We want a floor-standing battery storage system for commercial buildings, stacked up on site from modules. Customers are small factories and supermarkets that pay for peak power and need backup when the grid drops. It goes in an indoor plant room of up to 35 °C, beside a separate converter. I need at least 230 kWh nominal, and 100 kW right down to the end of discharge. The converter takes 600 to 950 V DC through two pairs of leads and never draws more than 180 A. The site gives us a protected 230 V supply for our own electronics.

The space is 2.4 m wide, 0.9 m deep and 1.5 m high, and the floor takes 2.5 tonnes. Floors can be 30 mm out of level. The crew has an overhead hoist and no room for a forklift, so no single load may exceed 150 kg. Modules travel by road and sea, so they must pass the UN 38.3 transport tests. A faulty module has to be replaceable on site.

Safety is what buyers ask about first. It should be IP20, and a finger must reach nothing live even with the covers off. While people build it up or take it down, no more than 120 V DC may lie between bare parts. A short circuit or a double earth fault between any modules has to clear by itself. We plan 2,000 systems a year. It's a mid-priced product: cost matters, but not at the expense of the safety points.

**Design reasoning**

**Sixteen modules in four columns**

The converter's window fixes the string. A lithium iron phosphate cell runs from about 2.6 V empty to 3.65 V full. With 256 cells in series that gives 666 to 934 V, inside 600 to 950 V. I take 314 Ah cells: 256 × 3.2 V × 314 Ah = 257 kWh. At the empty end, 100 kW needs 100,000 / 666 = 150 A, below the 180 A limit.

Sixteen cells make a module of 51.2 V. The cells alone weigh 16 × 5.6 = 90 kg, so a larger module would soon pass the 150 kg limit. Fifteen modules would still hold 241 kWh, but sixteen make four equal columns. A seventeenth would charge to 993 V, which the converter refuses.

Tiers repeat every 250 mm above a base of 138 mm. Three columns would need six tiers somewhere, and the top would stand at 1,638 mm. Five columns at 530.5 mm pitch would be 2,648 mm wide. Four columns of four fit, with the control box, 165 mm high, on the right one.

**What carries the upper tiers**

A surrounding frame with shelves would let any module slide out. But an overhead hoist can't set a module on a shelf that has another shelf above it. So each module is its own tier: four posts of 40 × 40 × 2.5 mm tube carry the load past the cells. Take 610 kg on one column. That is 1.5 kN a post on about 310 mm² at the screw holes, or 5 N/mm². The price is that a bottom module comes out only after those above it.

A cast cross on each post enters the post above by 24 mm. It is 33 mm across in a 35 mm bore, so a hanging module finds its place. Only 10.5 mm is left between the columns' frames, too little for a spanner, so two M5 screws at opposite corners lock each module from front and rear. The same crosses are tapped M8 for eye bolts, and the hoist pulls straight up between the neighbours.

Each base is a folded pan with cast corner blocks and M16 feet. The feet wind in by 41 mm, which covers the uneven floor. Crosses and corner blocks are cast in G20Mn5, a low-carbon steel made for welding. An ungraded cast steel might need preheating, and a cracked lug weld could drop a module from the hoist.

**Cells that swell and must breathe**

Two rows of eight cells stand with a 48 mm air duct between them. Foam pads would hold the cells under pressure but fill the gaps that air needs. Ribbed silicone spacers do both jobs: 8 mm free, squeezed into 6.3 mm. I estimate 3 kN a row when new and 18 kN once each cell has swollen 2 mm; both figures want a trial.

Two steel straps of 25 × 2 mm hold the block. Each row pulls on two strap legs: 18,000 / 100 mm² = 180 N/mm², half the yield of S355. The end plates are 30 mm aluminium extrusions with 7 mm skins. At its window and notch the front plate has 100 mm of height left and a section modulus of about 12,700 mm³. The row pushes 100 mm inboard of the strap, so the stress is 18,000 × 100 / 12,700 = 142 N/mm² against about 240.

Air enters by seven slots in each side wall, passes between the cells and leaves through a 120 mm fan in front. I allow 2.8 kW of losses, about 175 W a module. At an estimated 50 m³/h the air warms by 175 / (0.0139 × 1,200) = 10 K. One fan per module keeps the stack free of shared ducts.

**Carrying 180 A, and stopping 10 kA**

I hold bars to 2.5 A/mm² between joints. Cell bars are aluminium, 45 × 2 mm (2.0 A/mm²), laser-welded to the poles, with a hump that gives as cells swell. Links and box bars are copper, 20 × 4 mm (2.25 A/mm²). The jumpers are 1 AWG silicone cable.

The box has a 250 A fuse at each end of the string, two contactors, a precharge resistor, a shunt and a 200 A two-pole breaker. That isn't enough: two earth faults in different modules make a loop that passes neither box fuse. So every module has its own 400 A fuse, rated 1,000 V DC and 50 kA, in its plus lead. The expected fault current is about 10 kA.

Each module's two terminals sit in moulded sleeves under a screwed cap, which stays on when the front cover comes off. A touch-safe service plug in the top jumper parts the string into halves. It goes in only once every terminal is capped and covered.

**Tools for 32,000 modules, programs for 2,000 boxes**

Module sheet parts (tray, lid, front plate, cover, board hood) earn blanking dies. The tray's floor, walls and rails are one folded sheet, welded to the posts. The top sheet, fan duct, terminal sleeves and caps are injection moulded, with windows so that the mould reaches under clips and fingers without slides. Box lid, ducts and cable trays are laser-cut and folded, and the flat box panel is only cut and tapped, since a few thousand a year don't repay dies. The large sheet parts are too big to tumble, so their cut edges are brushed to 0.2 to 0.3 mm before powder coating, as powder runs thin on a sharp edge. Cells, fans, fuses, contactors, breaker, power supply, plugs, feet and extinguishers are bought.

**Building it without ever facing the full string**

In the factory, the cells, spacers, liner and end plates are pressed 2 mm short, and the straps slide on from below and above. The top sheet, fuse and bars follow, then the block is lowered into its case. The front plate, lid and four tie bolts close the module.

On site, columns are stacked from left to right and the box goes on top. Then the crew follows the string: bolt one module's terminals, screw its cap on, go to the next. At most two modules' voltage lies between bare parts, 2 × 58.4 = 117 V at full charge. Covers go on, then the service plug, the ducts over the top cables, and last the two string plugs.

**Check against the brief**

- Energy: met, 257 kWh against 230.
- 100 kW to the end of discharge: met on current; 180 A at 666 V would give 120 kW.
- Converter: met, 666 to 934 V, with two plus and two minus outlets.
- Space: met, 2,118 mm wide, 1,305 mm high, and 806 mm deep over the rear earth lugs, within 2,400, 1,500 and 900.
- Floor load: met, 2,240 kg of 2,500.
- Single load: met. The whole system divided by sixteen is 140 kg, so a module is lighter than that, and I estimate the control box at 32 kg.
- Uneven floor: met, 41 mm of foot travel for 30.
- 35 °C room: to be tested. The inner columns breathe through the narrow gaps between columns and tiers, so that is where to measure. The control box has no vents: work out its heat at 180 A, and what its breaker and fuses can then carry.
- UN 38.3: not met yet. Sideways only friction holds the cells, to an estimated 4 g, and the shock test, the one I worry about, asks at least √(30,000 / 140) = 14.6 g. Stops at the tray's walls and across the duct must hold both rows without choking the air. Friction apart, the cells would push with at least 90 × 9.81 × 14.6 = 12,900 N on a slotted wall of 2 mm sheet, so the wall has to be worked out with them. Upward, beyond friction, only the top sheet's ribs and the 1.5 mm lid hold the cells; these need the same sum.
- IP20 and finger safety: missed. A 12.5 mm ball must stay out, but passes the trays' 20 mm lifting holes and, above the lowest tier, their 19 mm foot holes; these need plugs. With the control box's lid off and the string plugs in, bare bars carry up to 934 V and need guards of their own. The rest is to be tested with the test finger, covers on and off. The grille slots are 4.5 mm wide.
- 120 V between bare parts: not safely met. It is 117 V if the crew keeps to the order, but up to 8 × 58.4 = 467 V in one half of the string if the caps wait. Links, jumpers and the two leads to the box all need touch-safe plugs at the modules, like the box's own, at a higher cost.
- Self-clearing faults: the module fuses are rated for five times the expected current; to be tested, at the weakest fault too.
- Replacement on site: met, with the tiers above lifted off first.
- Own supply: met from 230 V. Controller, contactors and fans have no other source, so backup depends on that protected circuit.
- Cost: not costed.

These changes are not in the model below yet, and all hold up its release. Next:

1. Work out the side stops and the lid, then shock-test a module.
2. Choose the plugs and fit them under the cover.
3. Draw the trays' hole plugs and the box's guards.

design.py (build123d, millimetres) builds the pieces and their assembly, and ends with product, the parts list, where each made piece names the folder of its shop programs. Its other words: bodies: what moves as one, the first standing still; joins: how the copies of a body hold; joints: a tree, each at 0 in the pose drawn; holds_by: the pair that keeps a setting, or hand, or load; stops: copies that meet at the end of a range; cables: drawn only; order: each copy with the way it comes from, and how far; show: about six seconds of the product at work; set: formed after fitting; comes_out: pulls right out; yearly: how many are made in a year; spec: the ratings, loads, sizes and flows of such a product; drives: what moves each axis; tools: tool points with their payload; harnesses: wires and cables with their ends, holds and runs, cut to length. Part 1 of 5:

FILE: design.py
"""Floor-stacked high-voltage battery: 16 modules of 51.2 V, 314 Ah in four columns, and a control box."""

import math

from build123d import *


# Stack. A tier's origin lies under the middle of its front posts' faces.
COLUMNS, COLUMN_PITCH = 4, 530.5
TIERS, TIER_PITCH = 4, 250
FRONT_W, FRAME_W = 526, 520
FRAME_D = 740
FOOT_H, BASE_H = 113, 25
COLUMN_X = [(k - (COLUMNS - 1) / 2) * COLUMN_PITCH for k in range(COLUMNS)]
TIER_Z = [FOOT_H + BASE_H + k * TIER_PITCH for k in range(TIERS + 1)]
SIDES = (-1, 1)
CLEAR = {3: 3.4, 4: 4.5, 5: 5.5, 6: 6.6, 8: 9}  # clearance holes, ISO 273 medium
PITCH = {3: 0.5, 4: 0.7, 5: 0.8, 6: 1, 8: 1.25, 16: 2}
COLLAR_H = {4: 1.5, 5: 1.5, 6: 2, 8: 2.5}  # of threads in sheet
SHUT_OFF = 3  # draft of a moulding's windows, where the mould's halves shut on each other

# Posts, rails and stacking lugs
TUBE, TUBE_R = 40, 4
TUBE_WALL = 2.5
POST_X = (FRAME_W - TUBE) / 2
POST_Y = (TUBE / 2, FRAME_D - TUBE / 2)
LUGS_AT = [(s * POST_X, y) for y in POST_Y for s in SIDES]
RAIL_L, RAIL_H = FRAME_D - 2 * TUBE, TUBE
LIFT_HOLE, LIFT_PITCH = 20, 275
LUG_H, LUG_LEAD, LUG_PLAY = 24.2, 10, 1
LUG_ARM, LUG_CAP, LUG_PLUG, LUG_PLUG_PLAY, LUG_PLUG_LEAD = 10, 3, 6, 0.5, 2
LUG_HALF = TUBE / 2 - TUBE_WALL - LUG_PLAY
LUG_THREADS = (0, 270)  # the two arms that face out of the frame are tapped
POST_H = TIER_PITCH - LUG_CAP
EYE_M, LUG_EYE_THREAD = 8, 13  # for eye bolts DIN 580, which come out once the load is set down
STACK_SCREW_Z, STACK_SCREW_L, STACK_THREAD, STACK_HOLE = 9, 12, 12, 7
RACK_X, RACK_PITCH, RACK_SLOT = 247.5, 90, (15, 10)

# Base and feet
BASE_T = 3
FOOT_IN = (42, 51)  # from the base's sides, and from its ends
FOOT_PITCH = (FRAME_W - 2 * FOOT_IN[0], FRAME_D - 2 * FOOT_IN[1])
FOOT_M, FOOT_L, FOOT_HOLE = 16, 135, 19
PAD_D, PAD_TOP_D, PAD_RIM, PAD_H = 80, 52, 10, 20
FOOT_NUT_AF, FOOT_NUT_H = 24, 13
BLOCK, BLOCK_H, BLOCK_FOOT = 39, BASE_H - BASE_T, tuple(edge - TUBE / 2 for edge in FOOT_IN)  # corner block
EARTH_Z, EARTH_SCREW_L = 12, 10
EARTH_X, EARTH_SAG = 150, 7  # the rear earth points, and their lead of 25 mm2
EARTH_PALM, EARTH_BARREL, EARTH_BORE, EARTH_REACH = (14, 3), 10, 7, (15, 30)  # tube lug M6, 25 mm2

# Tray and lid
CASE_W, CASE_H, TOP_RAIL_H = FRAME_W - 2 * TUBE, 228, 38
TRAY_T, LID_T, RAIL_FLANGE, REAR_LIP = 2, 1.5, 20, 20
FOOT_TRAVEL = TIER_Z[0] + RAIL_H - TRAY_T - FOOT_L  # the stem rises through the lowest tray's floor until it meets the rail
VENT_W, VENT_L, VENT_Z = 10, 80, 110
BEAD_L, BEAD_W, BEAD_R, BEAD_H, BEAD_X = 190, 22, 4, 3, 150

# Cell block: prismatic 280 can size, two rows with an air duct between them
CELL_L, CELL_T, CELL_H, CELL_R = 173.9, 71.7, 204.6, 3
POLE_PITCH, POLE_D, POLE_H = 123, 16, 2.6
CELL_VENT = 28
CELLS_IN_ROW, CELL_PITCH, ROW_X, BLOCK_Y = 8, 78, 111, 393
CELL_GRAMS = 5600
LINER_T, LINER_R, LINER_W, LINER_SIDE = 0.5, 1, 416, 55
LINER_END, LINER_NOTCH = 219.5, (190, 13)  # 14 of creepage from each can to its end plate
BLOCK_W = 400
BLOCK_L = (CELLS_IN_ROW - 1) * CELL_PITCH + CELL_T
CELL_Y = [BLOCK_Y + (k - (CELLS_IN_ROW - 1) / 2) * CELL_PITCH for k in range(CELLS_IN_ROW)]
GAP_Y = [y + CELL_PITCH / 2 for y in CELL_Y[:-1]]
BEAD_Y = [*CELL_Y[:-1], CELL_Y[-1] - 5]  # the last pair keeps clear of the foot holes
BEADS = [(s * BEAD_X, y) for s in SIDES for y in BEAD_Y] + [(0, y) for y in GAP_Y]
LINER_Z = TRAY_T + BEAD_H
CELL_Z = LINER_Z + LINER_T
POLE_Z = CELL_Z + CELL_H + POLE_H
INNER_POLE_X, OUTER_POLE_X = ROW_X - POLE_PITCH / 2, ROW_X + POLE_PITCH / 2
SPACER_W, SPACER_FREE, SPACER_WEB = LINER_W - 2 * LINER_T - 0.4, 8, 2  # 40 Shore A: 3 kN a row in the 6.3 gap, 18 kN once each cell has swollen 2
SPACER_RIB, SPACER_RIBS = 3.5, 7
AIRWAY_W, AIRWAY_H, OUTLET_H, OUTLET_R = 44, 160, 90, 10
END_W, END_T, END_SKIN, END_WEB, END_WEB_ANGLE = 418, 30, 7, 4, 45  # at its window the front plate yields at 30 kN a row
CHAMBERS, CHAMBER_PITCH, CHAMBER_R = 7, 38, 1.5
END_WINDOW, LEAD_NOTCH, END_LEAD = (64, 96), (220, 22), 3
END_EYE_X, END_EYE_THREAD = 163, 20
END_Y = [BLOCK_Y + s * (BLOCK_L / 2 + LINER_T) for s in SIDES]
TIE_X, TIE_OUT, TIE_L, TIE_THREAD = 150, END_T / 2, 222, 20
TIE_SHANK, TIE_HEAD, TIE_HEAD_H, TIE_KEY, TIE_SOCKET = 5.35, 10, 6, 5, 3.3  # head as ISO 4762 M6
TIE_BORE, TIE_SEAT = (8.6, 10), 14
END_H = TIE_L - LID_T - TRAY_T
TIE_Y = [y + s * TIE_OUT for y, s in zip(END_Y, SIDES)]
STRAP_W, STRAP_T, STRAP_PITCH, STRAP_PLAY = 25, 2, 123, 1
STRAP_LOOP, STRAP_R = (END_W + 2 * STRAP_PLAY, END_Y[1] - END_Y[0] + 2 * END_T), END_T / 2 + STRAP_PLAY
BAR_W, BAR_T, BAR_END, BAR_R, BAR_HUMP, BAR_CROWN, WELD_HOLE = 45, 2, 15, 4, 2.5, 8, 4
LEAD_W, LEAD_T = 24, 4
LEAD_Y, LEAD_TOP = {"plus": 40, "minus": 20}, POLE_Z - LEAD_T - 0.5  # where they run across behind the front plate
ROW_BARS = [(INNER_POLE_X if k % 2 else OUTER_POLE_X, y) for k, y in enumerate(GAP_Y)]  # of the right row, from the front

# Top sheet: the moulded carrier of bars and sensing wires
TOP_SHEET_T, TOP_RIB, TOP_ROOT, TOP_DRAFT = 2.2, 1.4, 0.4, 1
FENCE_H, FENCE_PLAY = 2.4, 0.4
TROUGH_X, TROUGH_L, TROUGH_W, TROUGH_H = 84.5, 36, 15.6, 8.4  # one length beside each cell's vent; the taps leave between the lengths
FINGER_L, FINGER_W, FINGER_BITE = 10, 6, 0.2
PROP_W, PROP_PLAY = 20, 0.3
PROPS = [(23, CELL_Y[0] - 22)] + [(ROW_X if k % 2 or not k else INNER_POLE_X, y) for k, y in enumerate(GAP_Y)]  # beside the lead bar, then between the cell bars
STAPLE, STAPLE_EYE = (9, 3, 1.6), (6, 10)  # a bar for a cable tie, and the window under it
SENSE_TIES = {"front": (TROUGH_X, 98, 90), "right": (64, GAP_Y[0], 0), "left": (-64, GAP_Y[0], 0)}  # x, y and the bundle's direction
TAP_IN, TAP_BACK = 8, 15  # a tap's weld, from its bar's edge and from the hump
THERMISTOR_BARS = (1, 4)  # in each row

# Front plate and what it carries under the cover
PLATE_T, PLATE_H, PLATE_R = 2, 228, 5
MID_Z = PLATE_H / 2
BLOCK_FACE, STRAP_Z = END_Y[0] - END_T, [MID_Z + s * STRAP_PITCH / 2 for s in SIDES]
HANDLE_X, HANDLE_H, HANDLE_OUT = 230, 70, 30
STUD_Z = [MID_Z + s * 86 for s in SIDES]
STUD_L, STUD_SEAT, STUD_NECK, STUD_BULB, STUD_LASH = 22, 16, 6, 6.9, 0.1
STUD_BORE, STUD_CORE, STUD_SLIT, STUD_RAMP = 4.6, 3.6, 1.2, 25  # each lets go at 20 N
STUD_THREAD, STUD_HEX, STUD_HEX_H, STUD_HOLE, STUD_SLOT = 8, 10, 3.5, 6.2, 9
TERMINAL_X = {"plus": -186, "minus": -115.5}
TERMINAL_Z, TERMINAL_OUT, TERMINAL_RIM = 96, 24, 23
PAD_UP, PAD_DOWN = 22, 11  # the lead bar's end, from its bolt
TERMINAL_EARS = [(-22, 0), (22, 0), (0, 32)]
TERMINAL_PITCH, TERMINALS_MID = TERMINAL_X["minus"] - TERMINAL_X["plus"], sum(TERMINAL_X.values()) / 2
TERMINAL_WALL, TERMINAL_FLANGE, TERMINAL_PLAY, TERMINAL_ROOT = 2.5, 3, 0.3, 0.7
TERMINAL_BACK, TERMINAL_GUARD, TERMINAL_DRAFT, APRON_R = 14, 38, 0.5, 2
CAP_WALL, CAP_PLAY, CAP_ROOM, CAP_SNOUT, CAP_WEB, CAP_R = 1.8, 0.5, 40, 10, 40, 1.5
NUT_SHANK, NUT_PRESS = 10.5, 0.09  # hole of a clinch nut M8, and how much larger its knurl is
NUT_D, NUT_H, NUT_SHANK_L, NUT_FLANGE = 12.7, 8, 2.2, (18, 2.5)
FAN_S, FAN_T, FAN_PITCH, FAN_HOLE, FAN_FLANGE = 120, 25, 105, 4.3, 4  # 120 mm fan
FAN_BORE, FAN_HUB, FAN_BLADES, FAN_ARM = 115.6, 42, 7, 3.4
GUARD_RINGS, GUARD_T = 4, 1.2
SPOUT_D, SPOUT_WALL, SPOUT_TAPER, SPOUT_COLLAR = 114, 2.2, 3, 8
NECK_Y, NECK_PLAY, NECK_DRAFT = BLOCK_FACE - STRAP_T - 1, 0.8, 1
SPOUT_FLANGE, SPOUT_PEGS = (126, 172), (106, 138)
PEG_D, PEG_PLAY, PEG_DRAFT, PEG_HEAD = 4, 0.7, 0.7, (8, 6, 2)  # the staked head: across its foot and its top, and high
WING_X, WING_R, WING_PEGS = -217, 20, [(-213, 141), (-89, 141), (-89, 220)]
WING_Z = [(2.5, 68), (133, 225)]  # the duct's wings: before the fuse, and before the lead bars
SHIELD_X, SHIELD_Z, SHIELD_T, SHIELD_DRAFT = (-206, -62), (4, 65), 3, 1
SHIELD_PLAY, SHIELD_BOW, SHIELD_NOSE = 1, 2, 3  # before the end plate, which bows as the cells swell; the nose follows its round end
CLAW_Z, CLAW_W, CLAW_BARB, CLAW_PLAY, CLAW_WINDOW = 157, 18, 0.75, 0.3, (7, 22)
CLAW_NOSE, CLAW_LAND, CLAW_SLOPE, CLAW_ROOT, CLAW_LASH = 4, 0.5, 22, 0.8, 0.25
SADDLE, SADDLE_Z, SADDLE_DRAFT, LEDGE_X, LEDGE_W = (20, 1.3), (141, 196), 0.6, 24, 12
FAN_LEAD_AT, FAN_LEAD_HOLE, FAN_LEAD_D = (-20, 188), 15, 3
BUSH_BORE, BUSH_H, BUSH_FACE, BUSH_HOLE = 11.5, 3.5, 1.5, FAN_LEAD_D + 0.3
FORK_X, FORK, FORK_ARM = (48, 120), (8, 1.6, 8), 16  # forks of the fan duct, which keep the fan's feed off the minus bar and the steel; one stands on an arm
FAN_PLUG_X, FAN_LEAD_X = 14, 40
CHAIN_D, CHAIN_UP = 7.5, 102  # eight wires AWG20 and a twisted pair, in braid
BRIDGE = (24, 8, 4)  # lanced for a cable tie: long, wide, high; wider than the chain, which so stays off its edges
CHAIN_TIE_X, COVER_EARTH_AT = (78, -66, -150), (160, 217)
BOARD_X, BOARD_S, BOARD_T, BOARD_LIFT = 140, 140, 1.6, 5
BOARD_SCREWS, BOARD_EAR, BOARD_HOLE, BOARD_SEAT = (105, 165), 16, 4.3, 12
HOOD_S, HOOD_H, HOOD_T, HOOD_TAB = 148, 11, 1, 20  # the chain's plugs and their latches stand 6.5 out of it
PORT_X, PORT_PITCH, PORT_WINDOW = 31, 119, (32, 17)
STATUS_AT = (56, -48)  # the board's lamp
# Headers on the board's back: middle, pins across and up, pitch, and window in the front plate
HEADERS = {"taps": ((-54, 0), (2, 9), 2, (24, 38)), "thermistors": ((-12, 50), (4, 2), 2, (28, 24)),
           "supply": ((-54, 50), (2, 1), 2.5, (22, 20)), "fan": ((50, 30), (3, 1), 2.5, (20, 16))}
AEROSOL, AEROSOL_AT, CORD_D = (100, 45, 24), (BOARD_X, 26), 3  # on the floor behind the plate, with its heat-sensing cord

# The module's fuse, in its plus lead
CARTRIDGE, CARTRIDGE_CAPS, CARTRIDGE_PITCH, CARTRIDGE_Z = (38, 72), (30, 82), 110, 28
CARTRIDGE_X = (TERMINAL_X["plus"], TERMINAL_X["plus"] + CARTRIDGE_PITCH)
STANDOFF_D, STANDOFF_H, STANDOFF_THREAD = 25, 25, 11
BLADE_Y = BLOCK_FACE - STANDOFF_H  # the blades' backs; the bars lie before them
BLADE_BAR_Y, JOGGLE_Z = BLADE_Y - 1.5 * LEAD_T, (100, 70)

# Cover
COVER_H, COVER_R = 230, 2
COVER_D, COVER_T = 54, 1.2
GRILLE_W, GRILLE_ROWS, GRILLE_ROW_PITCH = 129, 21, 9.75
SLOT_L, SLOT_W, SLOT_PITCH = 17.5, 4.5, 21
HANG_HOLE, HANG_AT = 3, (255.5, 108)
CREASE, CREASE_PITCH, CREASE_DEPTH = (1.6, 198), 137, 0.4
SLIT_W, SLIT_PITCH = 1.5, 166
GRIP_H, GRIP_D = 110, 30
CABLE_NOTCH, CLIP_W = (30, 46), 20
HAND_NOTCH, HAND_NOTCH_X = (80, 24), 150
EARTH_TAB, EARTH_TAB_Z = (12, 9.5), 25  # flat tab 9.5 x 1.2, DIN 46244

# Links, cables and ducts
LINK_W, LINK_T = 20, 4
LINK_PLAY = 1  # each way in its slot
JOINT_BOLT_L, JOINT_WASHER_T, JOINT_THREAD = 20, 2, 16
LINK_JOG = (165, 202)  # above the lower bolt
CABLE_D = 11  # 1 AWG
LUG_HOLE, LUG_BARREL, LUG_BORE, LUG_REACH, LUG_CRIMP = 8.4, 14, 10, 48, 20  # lug M8, 50 mm2
LUG_SLEEVE, LUG_BARE = 0.8, 18  # the sleeve's wall, and where it begins from the hole
PAD_Y = -PLATE_T - TERMINAL_OUT
CABLE_Y = PAD_Y - LUG_BARREL / 2
DUCT_T, DUCT_GAP = 1.5, 0.5  # its top lies on the lugs' tips, and its flanges end just over their caps
DUCT_H = LUG_H + DUCT_T
DUCT_SCREW_L, DUCT_SCREW_HEAD, DUCT_HOLE = 12, (13, 1.5), 10  # into the lugs' eye-bolt threads
DUCT_NOTCH, DUCT_NOTCH_R = (40, 21), 12
TRIM_T, TRIM_LEG = 1, 2
DUCT_NOTCH_X, DUCT_NOTCH_Y = {"plus": -188, "minus": -108}, 64
SHELF_Y, SHELF_ARM, SHELF_PLAY = (36, 101), 23, 2  # the cable tray under each duct
LANE_Y = {"jumper": 52, "crossing": 65, "chain": 72, "lead": 87}  # on the tray; the chain crosses to the next between jumper and lead
LANE_TIE_PITCH = 130
LANE_TIE_X = {lane: [first + k * LANE_TIE_PITCH for k in range(count)] for lane, first, count in (("chain", -45, 2), ("lead", -195, 4))}
LANE_TIE_X["crossing"] = [s * 215 for s in SIDES]
TIE_SLOT, TIE_SLOT_PITCH = (8, 3), 11  # a pair of slots for each cable tie
SHELF_TRIM_L = 416  # on the tray's front edge
LEAD_TRIM_X, LEAD_TRIM_L = 178, 72  # on the last duct's front edge, under which the plus lead comes out
NOTCH_TRIM_L, NOTCH_TRIM_ON = 40, (2 * TIERS, 4 * TIERS)  # in these modules' covers, beside the top jumper and the minus lead
GUARD_L, GUARD_LEG, GUARD_ON = 28, 8, {"minus": 2 * TIERS, "plus": 3 * TIERS}  # on these modules, behind the top jumper's ends
JUMPER_Z = -21  # of the bottom jumpers, from the lowest tier
BASE_CLIP_PITCH, BASE_CLIP_Y, BASE_CLIP, BASE_CLIP_PAD = 145, -7, (16, 1.2), 28  # hold the chain behind a bottom jumper
BASE_CLIP_X = [k * BASE_CLIP_PITCH - 50 for k in range(3)]
SERVICE_X, SERVICE_D, SERVICE_L, GLAND_L = 125, 26, {"plug": 60, "socket": 45}, 16  # the service break's mating face and bodies
CRADLE_W, SERVICE_TRAVEL = 18, 40  # the tray's slot, in which they lie, and the plug's way in it
SERVICE_Z = DUCT_T + math.sqrt(SERVICE_D**2 - CRADLE_W**2) / 2

# Control box: places on the panel are (x, z)
BOX_H, BOX_RACK_Z = 165, 83.5
BOX_POST_H = BOX_H - LID_T
TOP_ROW_Z = 127
STRING_AT = {"plus": (-183, 83), "minus": (-115, 83)}
OUTLET_X = {"plus": (64, 108), "minus": (152, 196)}
SOCKET_S, SOCKET_FLANGE, SOCKET_PITCH = 35, 3, 25
SOCKET_D, SOCKET_BORE, SOCKET_L, SOCKET_PIN = 22, 15, 24, 8
SOCKET_CORE, SOCKET_BACK = 16, 28
PLUG_D, PLUG_R, PLUG_H, PLUG_TAIL_D, PLUG_L = 29, 10, 44, 23, 70
PLUG_CRIMP, PLUG_TRAVEL = 12, 25
PLUG_TURN = {"plus": -75, "minus": 0}  # from hanging straight down
DATA_AT = [(-182.5 + 19.5 * k, 31) for k in range(4)]
DATA_PORT = (16, 17)
DISPLAY_AT, DISPLAY_D, DISPLAY_FACE, DISPLAY_BODY = (-87, TOP_ROW_Z), 49, 34, 40
BUTTON_AT, BUTTON_TRAVEL = (-31, TOP_ROW_Z), 3
BUTTON_BARREL, BUTTON_HEAD, BUTTON_HEAD_H, BUTTON_D = 22, 25, 2.2, 17  # 22 mm device
BUTTON_THREAD, BUTTON_NUT_H, BUTTON_SUNK, BUTTON_TABS, TAB_L = 16, 3, 2.5, 5.5, 7
LAMP_AT = {"yellow": (-1, TOP_ROW_Z), "red": (29, TOP_ROW_Z)}
LAMP_D, LAMP_H, LAMP_BODY = 17, 12, 12
BREAKER_AT, BREAKER_NOSE, BREAKER_W, BREAKER_PROUD = (-2, 53.5), 116, 75, 4
BREAKER_L, BREAKER_BACK, BREAKER_POSTS = 165, 70, 88  # length, and y of its back and its terminals
BREAKER_POLES, BREAKER_POLE_D, BREAKER_SCREWS, BREAKER_THREAD = (140, 35), 18, 76, 10
TOGGLE_AT, TOGGLE_L, TOGGLE_T, TOGGLE_W, TOGGLE_HUB, TOGGLE_SWING = (11, 18, -20), 52, 10, 13, 20, 22
INLET_AT, INLET_FLANGE, INLET_T = (114, 70), (57, 48), 3
INLET_CUT, INLET_SCREWS = (47.5, 27.5), 40  # IEC 60320 C14 with fuse and switch
INLET_WELL_X, INLET_PINS = -13.5, {"live": (-2, 7), "neutral": (-2, -7), "earth": (2, 0)}  # from the well's middle
ROCKER_AT, ROCKER_TILT = (14, 0, 2), 9
ROCKER_TABS = (7, 8)
USB_AT, USB_FACE, USB_SCREWS = (175, 91.5), (18, 9.5), 29
USB_PROUD, USB_THREAD = 0.5, 7
ANTENNA_AT, ANTENNA_D, ANTENNA_HEX = (175, 61), 8, 14
ANTENNA_L, ANTENNA_HEX_H, ANTENNA_THREAD = 46.6, 6, (8, 0.75)
STOP_PORT_AT, STOP_PORT = (141.5, 34), (30, 8.5)
MODULE_PORT_AT, MODULE_PORT = (175, 31), (29, 14)
BEZEL, PANEL_PLAY, BARB = 0.8, 0.2, 0.5  # snap-in parts, a side
# From the panel's face back to where each part's wires leave it
DEPTH = {"display": 16, "button": 37, "lamp": 30, "inlet": 32, "data": 26, "stop": 16, "module port": 16, "USB": 19.5, "antenna": 8}

# Inside the control box: places on the floor are (x, y)
DECK_W, DECK_Y, DECK_T, DECK_LIFT, DECK_SEAT = 428, (78, 640), 3, 6, 14
DECK_Z = TRAY_T + DECK_LIFT + DECK_T
DECK_SCREWS = [(x, y) for x in (-149, 195) for y in (88, 610)]
BOX_LID_SCREWS = [(s * 248, FRAME_D / 2 + k * 230) for s in SIDES for k in SIDES]
BOX_LID_BEAM = (9, 17)
BUS_W, BUS_T = 20, 4
INSULATOR_D, INSULATOR_H, INSULATOR_THREAD, INSULATOR_STUD = 40, 40, 14, 8
BUS_Z = DECK_Z + INSULATOR_H
FUSE_Y, FUSE_BODY = (140, 250), (44, 66, 44)
CONTACTOR, CONTACTOR_POLES, CONTACTOR_FEET, CONTACTOR_Y = (64, 44, 80), 34, 58, 345
CONTACTOR_FOOT_T, PRECHARGE_FOOT_T = 6, 3
COIL_PLUG_AT, COIL_PLUG = (22, CONTACTOR[1] / 2 + 6, 20), (12, 8)
CONTACTOR_X = {pole: x + CONTACTOR_POLES / 2 for pole, (x, _) in STRING_AT.items()}
CONTACT_Z = DECK_Z + CONTACTOR[2]
RISER_Y = 285
SHUNT_PITCH, SHUNT_PINS, SHUNT_PIN_H = 60, 14, 6
SHUNT_X = STRING_AT["minus"][0] + CONTACTOR_POLES + SHUNT_PITCH / 2
SOCKET_BACK_Y = SOCKET_BACK - PLATE_T
BREAKER_X = [BREAKER_AT[0] + s * BREAKER_POLES[0] / 2 for s in SIDES]
BREAKER_Z = {"plus": BREAKER_AT[1] + BREAKER_POLES[1] / 2, "minus": BREAKER_AT[1] - BREAKER_POLES[1] / 2}
OUTPUT_X, OUTPUT_Z = {"plus": BREAKER_X[1], "minus": OUTLET_X["minus"][0]}, TOP_ROW_Z - BUS_W - BUS_T / 2
RELAY_AT, RELAY, RELAY_FEET = (-166, 470), (40, 30, 44), 42
RELAY_TAB_PITCH, RELAY_TAB_H = (24, 16), 8
RESISTOR_AT, RESISTOR, RESISTOR_FEET = (-80, 534), (40, 140, 20), 152
RESISTOR_TABS, RESISTOR_TAB_Z, RESISTOR_TAB_L = 26, 12, 12
TAP_FUSES_AT, TAP_FUSES, TAP_FUSES_FEET = (-149, 552), (54, 66, 36), 78
TAP_FUSE_PITCH, TAP_FUSE_TABS = 17.5, 54
SUPPLY_AT, SUPPLY, SUPPLY_HOLES = (88, 550), (159, 97, 30), [(-75, -42), (75, 42)]
SUPPLY_STEP, SUPPLY_ENDS, SUPPLY_PITCH, SUPPLY_FLOOR, SUPPLY_NOTCH = 17, 7, 9.5, 1.5, 14
CONTROLLER_AT, CONTROLLER, CONTROLLER_PITCH, CONTROLLER_LIFT = (88, 240), (160, 160), (144, 144), 12
CONTROLLER_T = 2
SUPPORT_D, SUPPORT_NOSE, SUPPORT_BARB, SUPPORT_SLIT = 8, 4, 0.4, 1.4
CONTROLLER_BAY = (100, 50)  # the bay at its rear left carries the insulation monitor
CONTROLLER_HEADERS = {
    "chain": (-48, -71), "display": (-26, -72), "yellow": (-15, -72), "red": (-6, -72), "breaker": (4, -72), "USB": (21, -72), "module port": (50, -71),
    "antenna": (36, -47), "stop": (72, -50), "ethernet": (-72, -13), "converter": (-72, -27), "string in": (-72, -40), "string out": (-72, -53),
    "output": (-71, 12), "shunt": (-70, 45), "plus coil": (-10, 72), "minus coil": (4, 72), "relay coil": (18, 72), "ring": (31, 72), "12 V": (52, 70),
    "string plus": (-70, 105), "string minus": (-70, 89)}
WIREWAY, WIREWAY_H = 40, 60  # slotted wiring duct, high enough for the leads to arch from its slots into the upright headers
WIREWAY_WALL, WIREWAY_SLOT, WIREWAY_PITCH, WIREWAY_SILL, WIREWAY_LID = 1.5, 8, 20, 10, 4
WIREWAY_GATES = (34, 134)  # fingers of the front duct that are broken out for the thick bundles
WIREWAY_X, WIREWAY_Y = 194, {"front": 132, "rear": 412}
WIREWAY_FROM = {"front": -46, "rear": -186}
BOX_EARTH_AT, BOX_EARTH_L, LOCK_WASHER_T = {"inlet": (202, 490), "supply": (178, 490), "minus": (154, 490)}, 8, 0.5
RING_T, RING_D, RING_NECK, RING_BARREL, RING_REACH = 1, 15, 5, 7.6, (13, 24)  # ring terminal M8 for 4 mm2, DIN 46237; the barrel's bore runs between the last two
RING_AXIS = RING_BARREL / 2 + 0.1
GROMMET_AT, GROMMET_HOLE, GROMMET_BORE = (STRING_AT["minus"][0], 42), 16, 11
DECK_TIES = {"chain": (-100, 92, 50), "data front": (-83, 124, 60), "data rear": (-66, 166, 70), "ports": (182, 103, 90), "mains": (202, 98, 90)}  # x, y and the bundle's direction
DECK_TIE_HOLE, DECK_TIE_PITCH = 5, 13
TONGUE_X, TONGUE_W, LOOM_Z = 0, 20, 122  # on the breaker's upright, for the clip of the top row's wires
LOOM_CLIP_H, LOOM_D = 9, 7.5
HOLDERS = {"rear": (-40, 505, 0), "front": (-5, 380, -90)}  # stand-offs for the measuring wires: x, y and the bundle's direction
HOLDER_H, HOLDER_BORE, HOLDER_WALL = 70, 6, 1.5

LOW = (Align.CENTER, Align.CENTER, Align.MIN)
HIGH = (Align.CENTER, Align.CENTER, Align.MAX)


# Features that many pieces share


def strip(middle, t, r=None):
    """Section of sheet t thick along a middle line, with the inside radius r (or t) at each bend."""
    r = r or t
    points = [Vector(*p) for p in middle]
    ways = [(b - a).normalized() for a, b in zip(points, points[1:])]
    lefts = [Vector(-w.Y, w.X) * (t / 2) for w in ways]
    with BuildSketch() as section:
        with BuildLine():
            for side in SIDES:
                at = points[0] + lefts[0] * side
                for k, corner in enumerate(points[1:-1]):
                    reach = (r + t / 2) * math.tan(math.radians(ways[k].get_angle(ways[k + 1])) / 2)
                    start = corner - ways[k] * reach + lefts[k] * side
                    Line(at, start)
                    at = corner + ways[k + 1] * reach + lefts[k + 1] * side
                    TangentArc(start, at, tangent=ways[k])
                Line(at, points[-1] + lefts[-1] * side)
            for k in (0, -1):
                Line(points[k] - lefts[k], points[k] + lefts[k])
        make_face()
    return section.sketch


def both_halves(half):
    """A middle line that is symmetric about its first coordinate's zero."""
    return [(-u, v) for u, v in reversed(half)] + half


def along_x(section, x0, x1):
    """Extrudes a section in (y, z) from x0 to x1."""
    extrude(Plane.YZ.offset(min(x0, x1)) * section, abs(x1 - x0), dir=(1, 0, 0))


def along_y(section, y0, y1):
    """Extrudes a section in (x, z) from y0 to y1."""
    extrude(Plane.XZ.offset(-y0) * section, y1 - y0, dir=(0, 1, 0))


def along_z(section, z0, z1):
    """Extrudes a section in (x, y) from z0 to z1."""
    extrude(Plane.XY.offset(z0) * section, z1 - z0, dir=(0, 0, 1))


def span(middle, size):
    return middle - size / 2, middle + size / 2


def leaning(high, angle):
    """How far a face with this draft leans over its height."""
    return high * math.tan(math.radians(angle))


def block(xs, ys, zs, mode=Mode.ADD):
    """A box between pairs of coordinates."""
    with Locations(tuple(sum(pair) / 2 for pair in (xs, ys, zs))):
        Box(*(abs(b - a) for a, b in (xs, ys, zs)), mode=mode)


def grid(pitch, at=(0, 0)):
    """The four corners of a rectangle."""
    return [(at[0] + i * pitch[0] / 2, at[1] + j * pitch[1] / 2) for i in SIDES for j in SIDES]


def facing(x, z, y=-PLATE_T):
    """A place on a front face: its z points to the viewer, its y up."""
    return Location((x, y, z), (90, 0, 0))


def backing(x, z, y):
    """A place on a rear face: its z points away from the viewer."""
    return Location((x, y, z), (-90, 0, 0))


def pierce(places, d, depth):
    """Round holes that reach depth to both sides of each place."""
    with Locations(*places):
        Cylinder(d / 2, 2 * depth, mode=Mode.SUBTRACT)


def emboss(places, d, h, t, hole):
    """Round embosses with 45 degree walls and a hole, on the face of sheet t thick."""
    with Locations(*places):
        Cone(d / 2 + h, d / 2, h, align=LOW)
        with Locations((0, 0, -t)):
            Cone(d / 2 + h, d / 2, h, align=LOW, mode=Mode.SUBTRACT)
        Cylinder(hole / 2, h, align=LOW, mode=Mode.SUBTRACT)


def collars(places, m, t):
    """Collars drawn from the face of sheet t thick, and tapped."""
    with Locations(*places):
        Cylinder((m + t) / 2, COLLAR_H[m], align=LOW)
    pierce(places, m, t + COLLAR_H[m])


def bridges(places, t):
    """Bridges along x for cable ties, lanced from the face of sheet t thick."""
    long, wide, high = BRIDGE
    for side, z, mode in ((1, 0, Mode.ADD), (-1, -t, Mode.SUBTRACT)):
        with BuildPart(mode=Mode.PRIVATE) as hump:
            with BuildSketch(Plane.XZ) as arch:
                Trapezoid(long + side * leaning(t, 45 / 2), high, 45, align=(Align.CENTER, Align.MIN))
                fillet(arch.vertices().group_by(Axis.Y)[-1], t / 2)
            extrude(amount=wide / 2, both=True)
        add([place * Pos(0, 0, z) * hump.part for place in places], mode=mode)


def open_ring(bore, wall):
    """Section of a clip, into which a bundle is pressed from above."""
    with BuildSketch(mode=Mode.PRIVATE) as ring:
        Circle(bore / 2 + wall)
        Circle(bore / 2, mode=Mode.SUBTRACT)
        Polygon(*both_halves([(0.1 * bore, 0), (0.5 * bore, bore)]), align=None, mode=Mode.SUBTRACT)
    return ring.sketch


def round_corners(piece, t, r):
    """Rounds the sharp corners of a sheet piece's blank."""
    edges, meet = piece.edges(), {}
    for edge in edges:
        for end in edge.vertices():
            meet.setdefault(end, []).append(edge)
    across = [edge for edge in edges.filter_by(GeomType.LINE) if abs(edge.length - t) < 1e-4]
    fillet([edge for edge in across if all(side == edge or side.geom_type == GeomType.LINE and side.length > 2.1 * r
                                           for end in edge.vertices() for side in meet[end])], r)


def lug_cross(half, root, tip, lead):
    """A cross from z = root to its pointed tip, which enters a post."""
    knee = tip - math.copysign(lead, tip)
    with BuildSketch() as outline:
        Polygon(*both_halves([(half, root), (half, knee), (half - lead, tip)]), align=None)
    along_y(outline.sketch, *span(0, LUG_ARM))
    along_x(outline.sketch, *span(0, LUG_ARM))


def lug_roots(piece, *seats):
    """Rounds the inside corners of the cross, and its feet at the heights of its seats."""
    fillet([edge for edge in piece.edges().filter_by(Axis.Z) if math.dist([abs(v) for v in edge.center()][:2], (LUG_ARM / 2, LUG_ARM / 2)) < 0.01], 1.5)
    fillet([foot for z in seats for foot in piece.edges().filter_by_position(Axis.Z, *span(z, 0.02)) if (foot.center() - (0, 0, z)).length < LUG_HALF - 1], 1)


def stack_thread(turn):
    """A core hole through the cross, tapped M5 from one side."""
    mouth = Rot(0, 0, turn) * Location((LUG_HALF, 0, STACK_SCREW_Z), (0, 90, 0))
    pierce([mouth], 5 - PITCH[5], 2 * LUG_HALF)
    pierce([mouth], 5, STACK_THREAD)


def barbs(across, wide, t=PLATE_T):
    """Two catches that spring out behind the panel, above and below a body."""
    for s in SIDES:
        root, tip = s * (across / 2 - 1), s * (across / 2 + PANEL_PLAY + BARB)
        with BuildSketch() as catch:
            Polygon((root, -t), (tip, -t), (root, -t - 8), align=None)
        along_x(catch.sketch, *span(0, wide))


# Base

FEET_AT = grid(FOOT_PITCH, (0, FRAME_D / 2))
EARTH_POINTS = [(0, 0), (-EARTH_X, FRAME_D), (EARTH_X, FRAME_D)]


def make_base_pan():
    t, bend = BASE_T, 2 * BASE_T
    x, y0, y1 = (FRAME_W - t) / 2, t / 2, FRAME_D - t / 2
    with BuildPart() as pan:
        along_y(strip(both_halves([(x, t / 2), (x, BASE_H)]), t), bend, FRAME_D - bend)
        along_x(strip([(y0, BASE_H), (y0, t / 2), (y1, t / 2), (y1, BASE_H)], t), *span(0, FRAME_W - 2 * bend))
        for y in (y0, y1):  # the flanges close the corners
            block(span(0, FRAME_W), span(y, t), (bend + 0.5, BASE_H))
        for s in SIDES:
            block(span(s * x, t), (t + 0.3, FRAME_D - t - 0.3), (bend + 0.5, BASE_H))
        pierce([facing(at, EARTH_Z, y) for at, y in EARTH_POINTS], 6, 2 * t)  # tapped M6
        pierce(FEET_AT, FOOT_HOLE, t)
    return pan.part


def corner_casting(side):
    """Seat, lug and foot boss for the front corner on one side, or for the rear corner across from it."""
    edge, (x, y) = BASE_T - TUBE / 2, BLOCK_FOOT
    with BuildPart() as corner:
        with BuildSketch() as outline:
            with Locations((edge, edge)):
                Rectangle(BLOCK, BLOCK, align=Align.MIN)
            SlotCenterPoint((x / 2, y / 2), BLOCK_FOOT, 2 * FOOT_M)
            fillet([v for v in outline.vertices() if abs(max(v.X, v.Y) - edge - BLOCK) < 0.01], 4)
        extrude(amount=-BLOCK_H)
        chamfer(corner.edges().group_by(Axis.Z)[0], BASE_T)
        lug_cross(LUG_HALF, 0, LUG_H, LUG_LEAD)
        lug_roots(corner, 0)
        if side > 0:
            mirror(about=Plane.YZ, mode=Mode.REPLACE)
    return corner.part


def corner_block(side):
    """The origin is under the post's middle"""
    with BuildPart() as corner:
        add(corner_casting(side))
        pierce([(-side * BLOCK_FOOT[0], BLOCK_FOOT[1])], FOOT_M, BLOCK_H)
        stack_thread(270)
    return corner.part


def make_left_corner_block():
    return corner_block(-1)


def make_right_corner_block():
    return corner_block(1)


def make_foot():
    with BuildPart() as foot:
        with BuildSketch(Plane.XZ):
            Polygon((0, 0), (PAD_D / 2, 0), (PAD_D / 2, PAD_RIM), (PAD_TOP_D / 2, PAD_H), (FOOT_M / 2, PAD_H),
                    (FOOT_M / 2, FOOT_L - 1), (FOOT_M / 2 - 1, FOOT_L), (0, FOOT_L), align=None)
        revolve(axis=Axis.Z)
        with BuildPart(mode=Mode.PRIVATE) as nut:
            Cylinder(FOOT_NUT_AF * 0.58, FOOT_NUT_H, align=LOW)
            chamfer(nut.edges().filter_by(GeomType.CIRCLE), 1.5)
            with BuildSketch():
                RegularPolygon(FOOT_NUT_AF / 2, 6, major_radius=False, rotation=30)
            extrude(amount=FOOT_NUT_H, mode=Mode.INTERSECT)
        with Locations((0, 0, PAD_H), (0, 0, PAD_H + FOOT_NUT_H)):  # spanner hexagon, and the lock nut run down on it and drawn with it
            add(nut.part)
    return foot.part


def make_base_clip():
    """Its pad is stuck under the base; the origin is the middle of its ring"""
    wide, t = BASE_CLIP
    under = -BASE_H - JUMPER_Z
    with BuildPart() as clip:
        along_x(open_ring(CHAIN_D, t), *span(0, wide / 2))
        block(span(0, wide), (0, BASE_CLIP_PAD - BASE_CLIP_Y), (under - t, under))
    return clip.part


# Frame and case of a tier


def post(height, holes=(), screwed=0):
    """Square tube with a cross hole at its foot, tapped holes (x, z, M) in its front, and the stack screw's hole in its front (-1) or back (1)."""
    with BuildPart() as tube:
        with BuildSketch():
            RectangleRounded(TUBE, TUBE, TUBE_R)
            RectangleRounded(TUBE - 2 * TUBE_WALL, TUBE - 2 * TUBE_WALL, TUBE_R - TUBE_WALL, mode=Mode.SUBTRACT)
        extrude(amount=height)
        pierce([Location((0, 0, STACK_SCREW_Z), (0, 90, 0))], STACK_HOLE, TUBE)
        if screwed:
            pierce([backing(0, STACK_SCREW_Z, screwed * TUBE / 2)], STACK_HOLE, 2 * TUBE_WALL)
        for x, z, m in holes:
            pierce([facing(x, z, -TUBE / 2)], m, 2 * TUBE_WALL)
    return tube.part


def rack_holes(side, z, m):
    return [(side * (RACK_X - POST_X), z + s * RACK_PITCH / 2, m) for s in SIDES]


HANDS = dict(zip(("left", "right"), SIDES))
POST_THREADS = {hand: rack_holes(s, MID_Z, 6) + [(0, z, 5) for z in STUD_Z] for hand, s in HANDS.items()}
BOX_POST_THREADS = {hand: rack_holes(s, BOX_RACK_Z, 4) for hand, s in HANDS.items()}


def make_left_post():
    return post(POST_H, POST_THREADS["left"], screwed=-1)


def make_right_post():
    return post(POST_H, POST_THREADS["right"])


def make_rear_post():
    return post(POST_H, screwed=1)


def make_box_rail():
    with BuildPart() as rail:
        with BuildSketch(Plane.XZ):
            RectangleRounded(TUBE, TUBE, TUBE_R)
            RectangleRounded(TUBE - 2 * TUBE_WALL, TUBE - 2 * TUBE_WALL, TUBE_R - TUBE_WALL, mode=Mode.SUBTRACT)
        extrude(amount=RAIL_L / 2, both=True)
        with BuildSketch(Plane.YZ):  # holes for lifting hooks, in the outer wall
            with GridLocations(LIFT_PITCH, 0, 3, 1):
                Circle(LIFT_HOLE / 2)
        extrude(amount=TUBE, mode=Mode.SUBTRACT)
    return rail.part

def lug_casting():
    """Its cap lies on the post's end and seats the post above; the plug has play, so that the welding jig sets the four lugs' places."""
    with BuildPart() as lug:
        with BuildSketch():
            RectangleRounded(TUBE, TUBE, TUBE_R)
        extrude(amount=-LUG_CAP)
        lug_cross(LUG_HALF, 0, LUG_H, LUG_LEAD)
        lug_cross(TUBE / 2 - TUBE_WALL - LUG_PLUG_PLAY, -LUG_CAP, -LUG_CAP - LUG_PLUG, LUG_PLUG_LEAD)
        lug_roots(lug, 0, -LUG_CAP)
    return lug.part


def make_stacking_lug():
    """A module is hoisted straight up between its neighbours by an eye bolt in each lug"""
    with BuildPart() as lug:
        add(lug_casting())
        pierce([(0, 0)], EYE_M - PITCH[EYE_M], LUG_H)
        pierce([(0, 0, LUG_H)], EYE_M, LUG_EYE_THREAD)
        for turn in LUG_THREADS:
            stack_thread(turn)
    return lug.part


WALL_X, RAIL_X = (CASE_W - TRAY_T) / 2, (FRAME_W - TRAY_T) / 2


def tray_shell(height, foot):
    """Floor, walls that rise from a foot and fold out into the top rails between the posts, and a rear lip."""
    t = TRAY_T
    under, top = height - TOP_RAIL_H + t / 2, height - LID_T - t / 2
    along_y(strip(both_halves([*foot, (WALL_X, under), (RAIL_X, under), (RAIL_X, top), (FRAME_W / 2 - RAIL_FLANGE, top)]), t), TUBE, FRAME_D - TUBE)
    along_x(strip([(FRAME_D - TUBE, t / 2), (FRAME_D - t / 2, t / 2), (FRAME_D - t / 2, REAR_LIP)], t), *span(0, CASE_W - 4 * t - 2))


def make_tray():
    """Floor, walls and all four rails in one sheet; the ends of floor and walls are welded to the posts."""
    t = TRAY_T
    ties, ends = [(s * TIE_X, y, t) for s in SIDES for y in TIE_Y], (0, FRAME_D - 2 * t - 1)
    with BuildPart() as tray:
        tray_shell(CASE_H, [(RAIL_X, t / 2), (RAIL_X, RAIL_H - t / 2), (WALL_X, RAIL_H - t / 2)])
        block(span(0, CASE_W), ends, (0, t))
        for s in SIDES:
            block(span(s * WALL_X, t), ends, (RAIL_H + 1.5 * t, CASE_H - TOP_RAIL_H - 1.5 * t))
        round_corners(tray, t, 1.5)
        pierce([Location((0, FRAME_D / 2 + k * LIFT_PITCH, RAIL_H / 2), (0, 90, 0)) for k in (-1, 0, 1)], LIFT_HOLE, FRAME_W)  # for lifting hooks
        with BuildSketch(Plane.YZ):  # an air inlet beside each spacer
            with Locations(*[(y, VENT_Z) for y in GAP_Y]):
                SlotOverall(VENT_L, VENT_W, rotation=90)
        extrude(amount=CASE_W, both=True, mode=Mode.SUBTRACT)
        for top, mode in ((LINER_Z, Mode.ADD), (BEAD_H, Mode.SUBTRACT)):  # staggered beads carry the cells to the walls
            with BuildSketch(Plane.XY.offset(top - BEAD_H)):
                with Locations(*BEADS):
                    RectangleRounded(BEAD_L + 2 * BEAD_H, BEAD_W + 2 * BEAD_H, BEAD_R + BEAD_H)
            extrude(amount=BEAD_H, taper=45, mode=mode)
        collars(ties, 6, t)  # for the tie bolts
        pierce(FEET_AT, FOOT_HOLE, t)
    return tray.part


def lid_shell(height):
    """The top between the posts, folded down into the rear wall, which tucks in before the tray's lip"""
    z, y = height - LID_T / 2, FRAME_D - TRAY_T - LID_T / 2
    along_x(strip([(0, z), (y, z), (y, 2 * TRAY_T + 0.5)], LID_T), *span(0, CASE_W - 1))


def make_lid():
    with BuildPart() as lid:
        lid_shell(CASE_H)
        block(span(0, FRAME_W - 2 * TRAY_T), span(FRAME_D / 2, RAIL_L - 1), (CASE_H - LID_T, CASE_H))
        seats = [Location((s * TIE_X, y, CASE_H - LID_T), (180, 0, 0)) for s in SIDES for y in TIE_Y]
        round_corners(lid, LID_T, 1.5)
        emboss(seats, TIE_SEAT, CASE_H - TIE_L, LID_T, CLEAR[6])  # the tie bolts' heads lie flush
    return lid.part


# Cell block

TROUGHS = {-TROUGH_X: CELL_Y[1:-1], 0: CELL_Y[:-1:2], TROUGH_X: CELL_Y[1:-1]}
FINGERS = [Location((x + (k % 2 - 0.5) * TROUGH_W, y - BLOCK_Y), 180 * (k % 2)) for x, ys in TROUGHS.items() for k, y in enumerate(ys)]
STAPLES = [Location((x, y - BLOCK_Y), turn) for x, y, turn in SENSE_TIES.values()]
FINGER_WINDOW = (FINGER_L + 1, FINGER_W + 2)
END_EYES = [(s * END_EYE_X, END_T / 2) for s in SIDES]
STANDOFF_THREADS = [(-x, CARTRIDGE_Z - TRAY_T) for x in CARTRIDGE_X]


def make_cells():
    """A module's sixteen separate cells, each in its insulating film, drawn and listed as one graded set"""
    with BuildPart() as cell:
        with BuildSketch():
            RectangleRounded(CELL_L, CELL_T, CELL_R)
        extrude(amount=CELL_H)
        chamfer(cell.edges().group_by(Axis.Z)[0], 1)
        with Locations((0, 0, CELL_H)):
            Box(CELL_VENT, CELL_VENT, 2, mode=Mode.SUBTRACT)  # burst vent
            with GridLocations(POLE_PITCH, 0, 2, 1):
                Cylinder(POLE_D / 2, POLE_H, align=LOW)
    with BuildPart() as cells:
        with GridLocations(2 * ROW_X, CELL_PITCH, 2, CELLS_IN_ROW):
            add(cell.part)
    return cells.part


def make_air_spacer():
    """Air runs between its ribs from both sides to the window. The ribs are the block's spring, and are drawn free, 0.85 into each cell."""
    with BuildPart() as spacer:
        with BuildSketch(Plane.YZ) as section:
            Rectangle(CELL_H, SPACER_WEB)
            with GridLocations((CELL_H - SPACER_RIB) / (SPACER_RIBS - 1), 0, SPACER_RIBS, 1):
                Rectangle(SPACER_RIB, SPACER_FREE)
            chamfer(section.vertices().filter_by_position(Axis.Y, -SPACER_WEB, SPACER_WEB), 0.4)  # eases the ribs' roots
        extrude(amount=SPACER_W / 2, both=True)
        with BuildSketch():
            RectangleRounded(AIRWAY_W, AIRWAY_H, 2)
        extrude(amount=SPACER_FREE, both=True, mode=Mode.SUBTRACT)
    return spacer.part


def make_liner():
    """Its end flaps stand above the end plates and out past the cans' corners; the rear one shuts the duct. The side flaps lie behind the lifting holes."""
    x, y, t = (LINER_W - LINER_T) / 2, (BLOCK_L + LINER_T) / 2, LINER_T
    with BuildPart() as liner:
        along_x(strip(both_halves([(y, t / 2), (y, LINER_END)]), t, LINER_R), *span(0, LINER_W - 2 * (LINER_R + t)))
        along_y(strip(both_halves([(x, t / 2), (x, LINER_SIDE)]), t, LINER_R), *span(0, BLOCK_L - 2 * LINER_R))
        block(span(0, LINER_NOTCH[0]), span(-y, 2 * t), span(LINER_END, 2 * LINER_NOTCH[1]), Mode.SUBTRACT)  # lead bars and wires pass
        round_corners(liner, t, 2)
        with BuildSketch(Plane.XZ):
            with Locations((0, MID_Z - LINER_Z)):
                RectangleRounded(AIRWAY_W, OUTLET_H, OUTLET_R)
        extrude(amount=BLOCK_L, mode=Mode.SUBTRACT)
    return liner.part


def finger_windows():
    """The mould reaches the fingers' undersides through these. Each bites into the trough's wall, and its three free sides are shut-offs."""
    long, wide = FINGER_WINDOW
    with BuildPart(mode=Mode.PRIVATE) as window:
        with BuildSketch():
            Rectangle(2 * long, wide)
        extrude(amount=TOP_SHEET_T + TROUGH_H - TOP_RIB, taper=SHUT_OFF)
        split(bisect_by=Plane((-FINGER_BITE, 0, 0), z_dir=(1, 0, -leaning(1, TOP_DRAFT))))
    return [at * window.part for at in FINGERS]


def staple_windows():
    """The mould forms each tie point's eye through one of these."""
    with BuildPart(mode=Mode.PRIVATE) as window:
        with BuildSketch():
            Rectangle(*STAPLE_EYE)
        extrude(amount=TOP_SHEET_T, taper=SHUT_OFF)
    return [at * window.part for at in STAPLES]


def make_top_sheet():
    """Roofs the duct, places the bars for welding, holds the sensing wires, and keeps the lid off the bars."""
    t, rib, long = TOP_SHEET_T, TOP_RIB, BLOCK_L - 1
    top = Plane.XY.offset(t)
    beds = [((s * x, y - BLOCK_Y), (BAR_W, CELL_PITCH + 2 * BAR_END)) for s in SIDES for x, y in ROW_BARS]
    beds.append(((0, CELL_Y[-1] - BLOCK_Y), (2 * (INNER_POLE_X + BAR_END), BAR_W)))
    with BuildPart() as sheet:
        with BuildSketch():  # poles and vents stay free
            RectangleRounded(BLOCK_W - 6 * LINER_T, long, CELL_R)
            with GridLocations(2 * ROW_X, CELL_PITCH, 2, CELLS_IN_ROW):
                RectangleRounded(CELL_VENT + 2, CELL_VENT + 2, 2, mode=Mode.SUBTRACT)
                with GridLocations(POLE_PITCH, 0, 2, 1):
                    Circle(POLE_D / 2 + 1, mode=Mode.SUBTRACT)
        extrude(amount=t)
        with BuildSketch(top):  # a fence along each straight edge of each bar
            for at, size in beds:
                for turn, (along, across) in ((0, size), (90, size[::-1])):
                    with Locations(Location(at, turn)), GridLocations(0, across + 2 * FENCE_PLAY + rib, 1, 2):
                        Rectangle(along - 2 * BAR_R, rib)
        extrude(amount=FENCE_H)
        with BuildSketch(top):  # a trough for each row's wires, and one between them for the extinguisher's cord
            with Locations(*[(x, y - BLOCK_Y) for x, ys in TROUGHS.items() for y in ys]), GridLocations(TROUGH_W + rib, 0, 2, 1):
                Rectangle(rib, TROUGH_L)
        extrude(amount=TROUGH_H, taper=TOP_DRAFT)
        for turn in (0, 90):  # crossed ribs prop the lid
            with BuildSketch(top):
                with Locations(*[(s * x, y - BLOCK_Y) for s in SIDES for x, y in PROPS]):
                    Rectangle(PROP_W, rib, rotation=turn)
            extrude(amount=CASE_H - LID_T - PROP_PLAY - CELL_Z - CELL_H - t, taper=TOP_DRAFT / 2)
        roots = {edge for face in sheet.faces() if face.center().Z > t + 0.1 for edge in face.edges().filter_by_position(Axis.Z, 0, t + 0.01)}
        chamfer(roots, TOP_ROOT)  # eases the ribs' roots
        add(finger_windows() + staple_windows(), mode=Mode.SUBTRACT)
        with BuildSketch(top):  # tie points, where the left row's wires cross over and where the harness leaves
            with Locations(*STAPLES):
                Rectangle(*STAPLE[:2])
        extrude(amount=STAPLE[2], taper=TOP_DRAFT)
        with BuildSketch(top.offset(TROUGH_H)):  # the wires are tucked under these
            with Locations(*FINGERS), Locations((-rib / 2, 0)):
                Rectangle(FINGER_L + rib / 2, FINGER_W, align=(Align.MIN, Align.CENTER))
        extrude(amount=-rib)
    return sheet.part


def end_section():
    """Two skins on a truss of webs, with a chamber for each tie bolt and a port for each eye bolt; y = 0 faces the cells."""
    room, slant = END_T - 2 * END_SKIN, math.radians(END_WEB_ANGLE)
    base = CHAMBER_PITCH - END_WEB / math.sin(slant) + room / math.tan(slant)
    with BuildSketch() as chamber:
        Trapezoid(base, room, END_WEB_ANGLE)
        fillet(chamber.vertices(), CHAMBER_R)
    with BuildSketch() as section:
        with Locations((0, END_T / 2)):  # the straps run round its ends, which fall away from the cans' corners
            SlotOverall(END_W, END_T)
        with Locations(*[Location(((k - (CHAMBERS - 1) / 2) * CHAMBER_PITCH, END_T / 2), 180 * k) for k in range(CHAMBERS)]):
            add(chamber.sketch, mode=Mode.SUBTRACT)
        near, far = END_EYE_X + EYE_M / 2 + END_WEB, END_W / 2 - END_SKIN
        with Locations(*[(s * (near + far) / 2, END_T / 2) for s in SIDES]):
            SlotOverall(far - near, room, mode=Mode.SUBTRACT)
        with Locations(*[(s * TIE_X, TIE_OUT) for s in SIDES]):
            SlotOverall(*reversed(TIE_BORE), rotation=90, mode=Mode.SUBTRACT)
        with Locations(*END_EYES):
            Circle((EYE_M - PITCH[EYE_M]) / 2, mode=Mode.SUBTRACT)
    return section.sketch


def make_rear_end_plate():
    """A length of extrusion that bears the cells' swelling. The block is lowered into its tray by two eye bolts in each plate."""
    with BuildPart() as plate:
        along_z(end_section(), 0, END_H)
        with BuildSketch(Plane.YZ):  # lead-ins for the straps, along the outer face
            with Locations((END_T, 0), (END_T, END_H)):
                RegularPolygon(END_LEAD, 4)
        extrude(amount=END_W, both=True, mode=Mode.SUBTRACT)
        with BuildSketch(Plane.XZ):  # and across the ends
            with Locations(*grid((END_W, END_H), (0, END_H / 2))):
                RegularPolygon(END_LEAD, 4)
        extrude(amount=-END_T, mode=Mode.SUBTRACT)
        pierce([(*at, END_H) for at in END_EYES], EYE_M, END_EYE_THREAD)
    return plate.part


def make_front_end_plate():
    """The rear plate with a window for the fan duct, a notch for the lead bars and wires, and two threads for the fuse's insulators."""
    with BuildPart() as plate:
        add(make_rear_end_plate())
        with BuildSketch(Plane.XZ):
            with Locations((0, MID_Z - TRAY_T)):
                RectangleRounded(*END_WINDOW, OUTLET_R)
            with Locations((0, END_H)):
                RectangleRounded(LEAD_NOTCH[0], 2 * LEAD_NOTCH[1], OUTLET_R)
        extrude(amount=-END_T, mode=Mode.SUBTRACT)
        pierce([backing(*at, END_T) for at in STANDOFF_THREADS], 8, END_T / 2)
    return plate.part


def make_strap():
    """A narrow welded loop."""
    with BuildPart() as strap:
        with BuildSketch():
            RectangleRounded(*(side + 2 * STRAP_T for side in STRAP_LOOP), STRAP_R + STRAP_T)
            RectangleRounded(*STRAP_LOOP, STRAP_R, mode=Mode.SUBTRACT)
        extrude(amount=STRAP_W / 2, both=True)
    return strap.part


def hump_section(reach):
    z = BAR_T / 2
    return strip(both_halves([(BAR_CROWN / 2, z + BAR_HUMP), (BAR_CROWN / 2 + BAR_HUMP, z), (reach, z)]), BAR_T)


def humped_bar(pitch):
    """Joins two poles along x; the hump gives as the cells swell."""
    with BuildPart() as bar:
        along_y(hump_section(pitch / 2 + BAR_END), *span(0, BAR_W))
        ends = bar.edges().filter_by(Axis.Z).group_by(Axis.X)
        fillet(ends[0] + ends[-1], BAR_R)
        pierce([(s * pitch / 2, 0) for s in SIDES], WELD_HOLE, BAR_T)
    return bar.part


def make_cell_bar():
    return humped_bar(CELL_PITCH)


def make_bridge_bar():
    return humped_bar(2 * INNER_POLE_X)


def lead_bar(pole, from_x, x, down):
    """From a row's first pole over the end plate, across to x, and down through points (y, z)."""
    t, y, lane = LEAD_T, LEAD_Y[pole], (LEAD_TOP - LEAD_W, LEAD_TOP)
    with BuildPart(mode=Mode.PRIVATE) as bar:
        along_x(strip([(CELL_Y[0] + BAR_END, POLE_Z + t / 2), (y, POLE_Z + t / 2), (y, lane[0])], t), *span(from_x, LEAD_W))
        block((x, from_x), span(y, t), lane)
        along_x(strip([(y, lane[1]), *down], t), *span(x, LEAD_W))
        round_corners(bar, t, 3)
        pierce([(from_x, CELL_Y[0], POLE_Z)], WELD_HOLE, t)
    return bar.part


def to_terminal(y):
    """A bar's way from y out through the front plate, and down as the terminal."""
    out, pad = TERMINAL_Z + PAD_UP - LEAD_T / 2, PAD_Y + LEAD_T / 2
    return [(y, out), (pad, out), (pad, TERMINAL_Z - PAD_DOWN)]
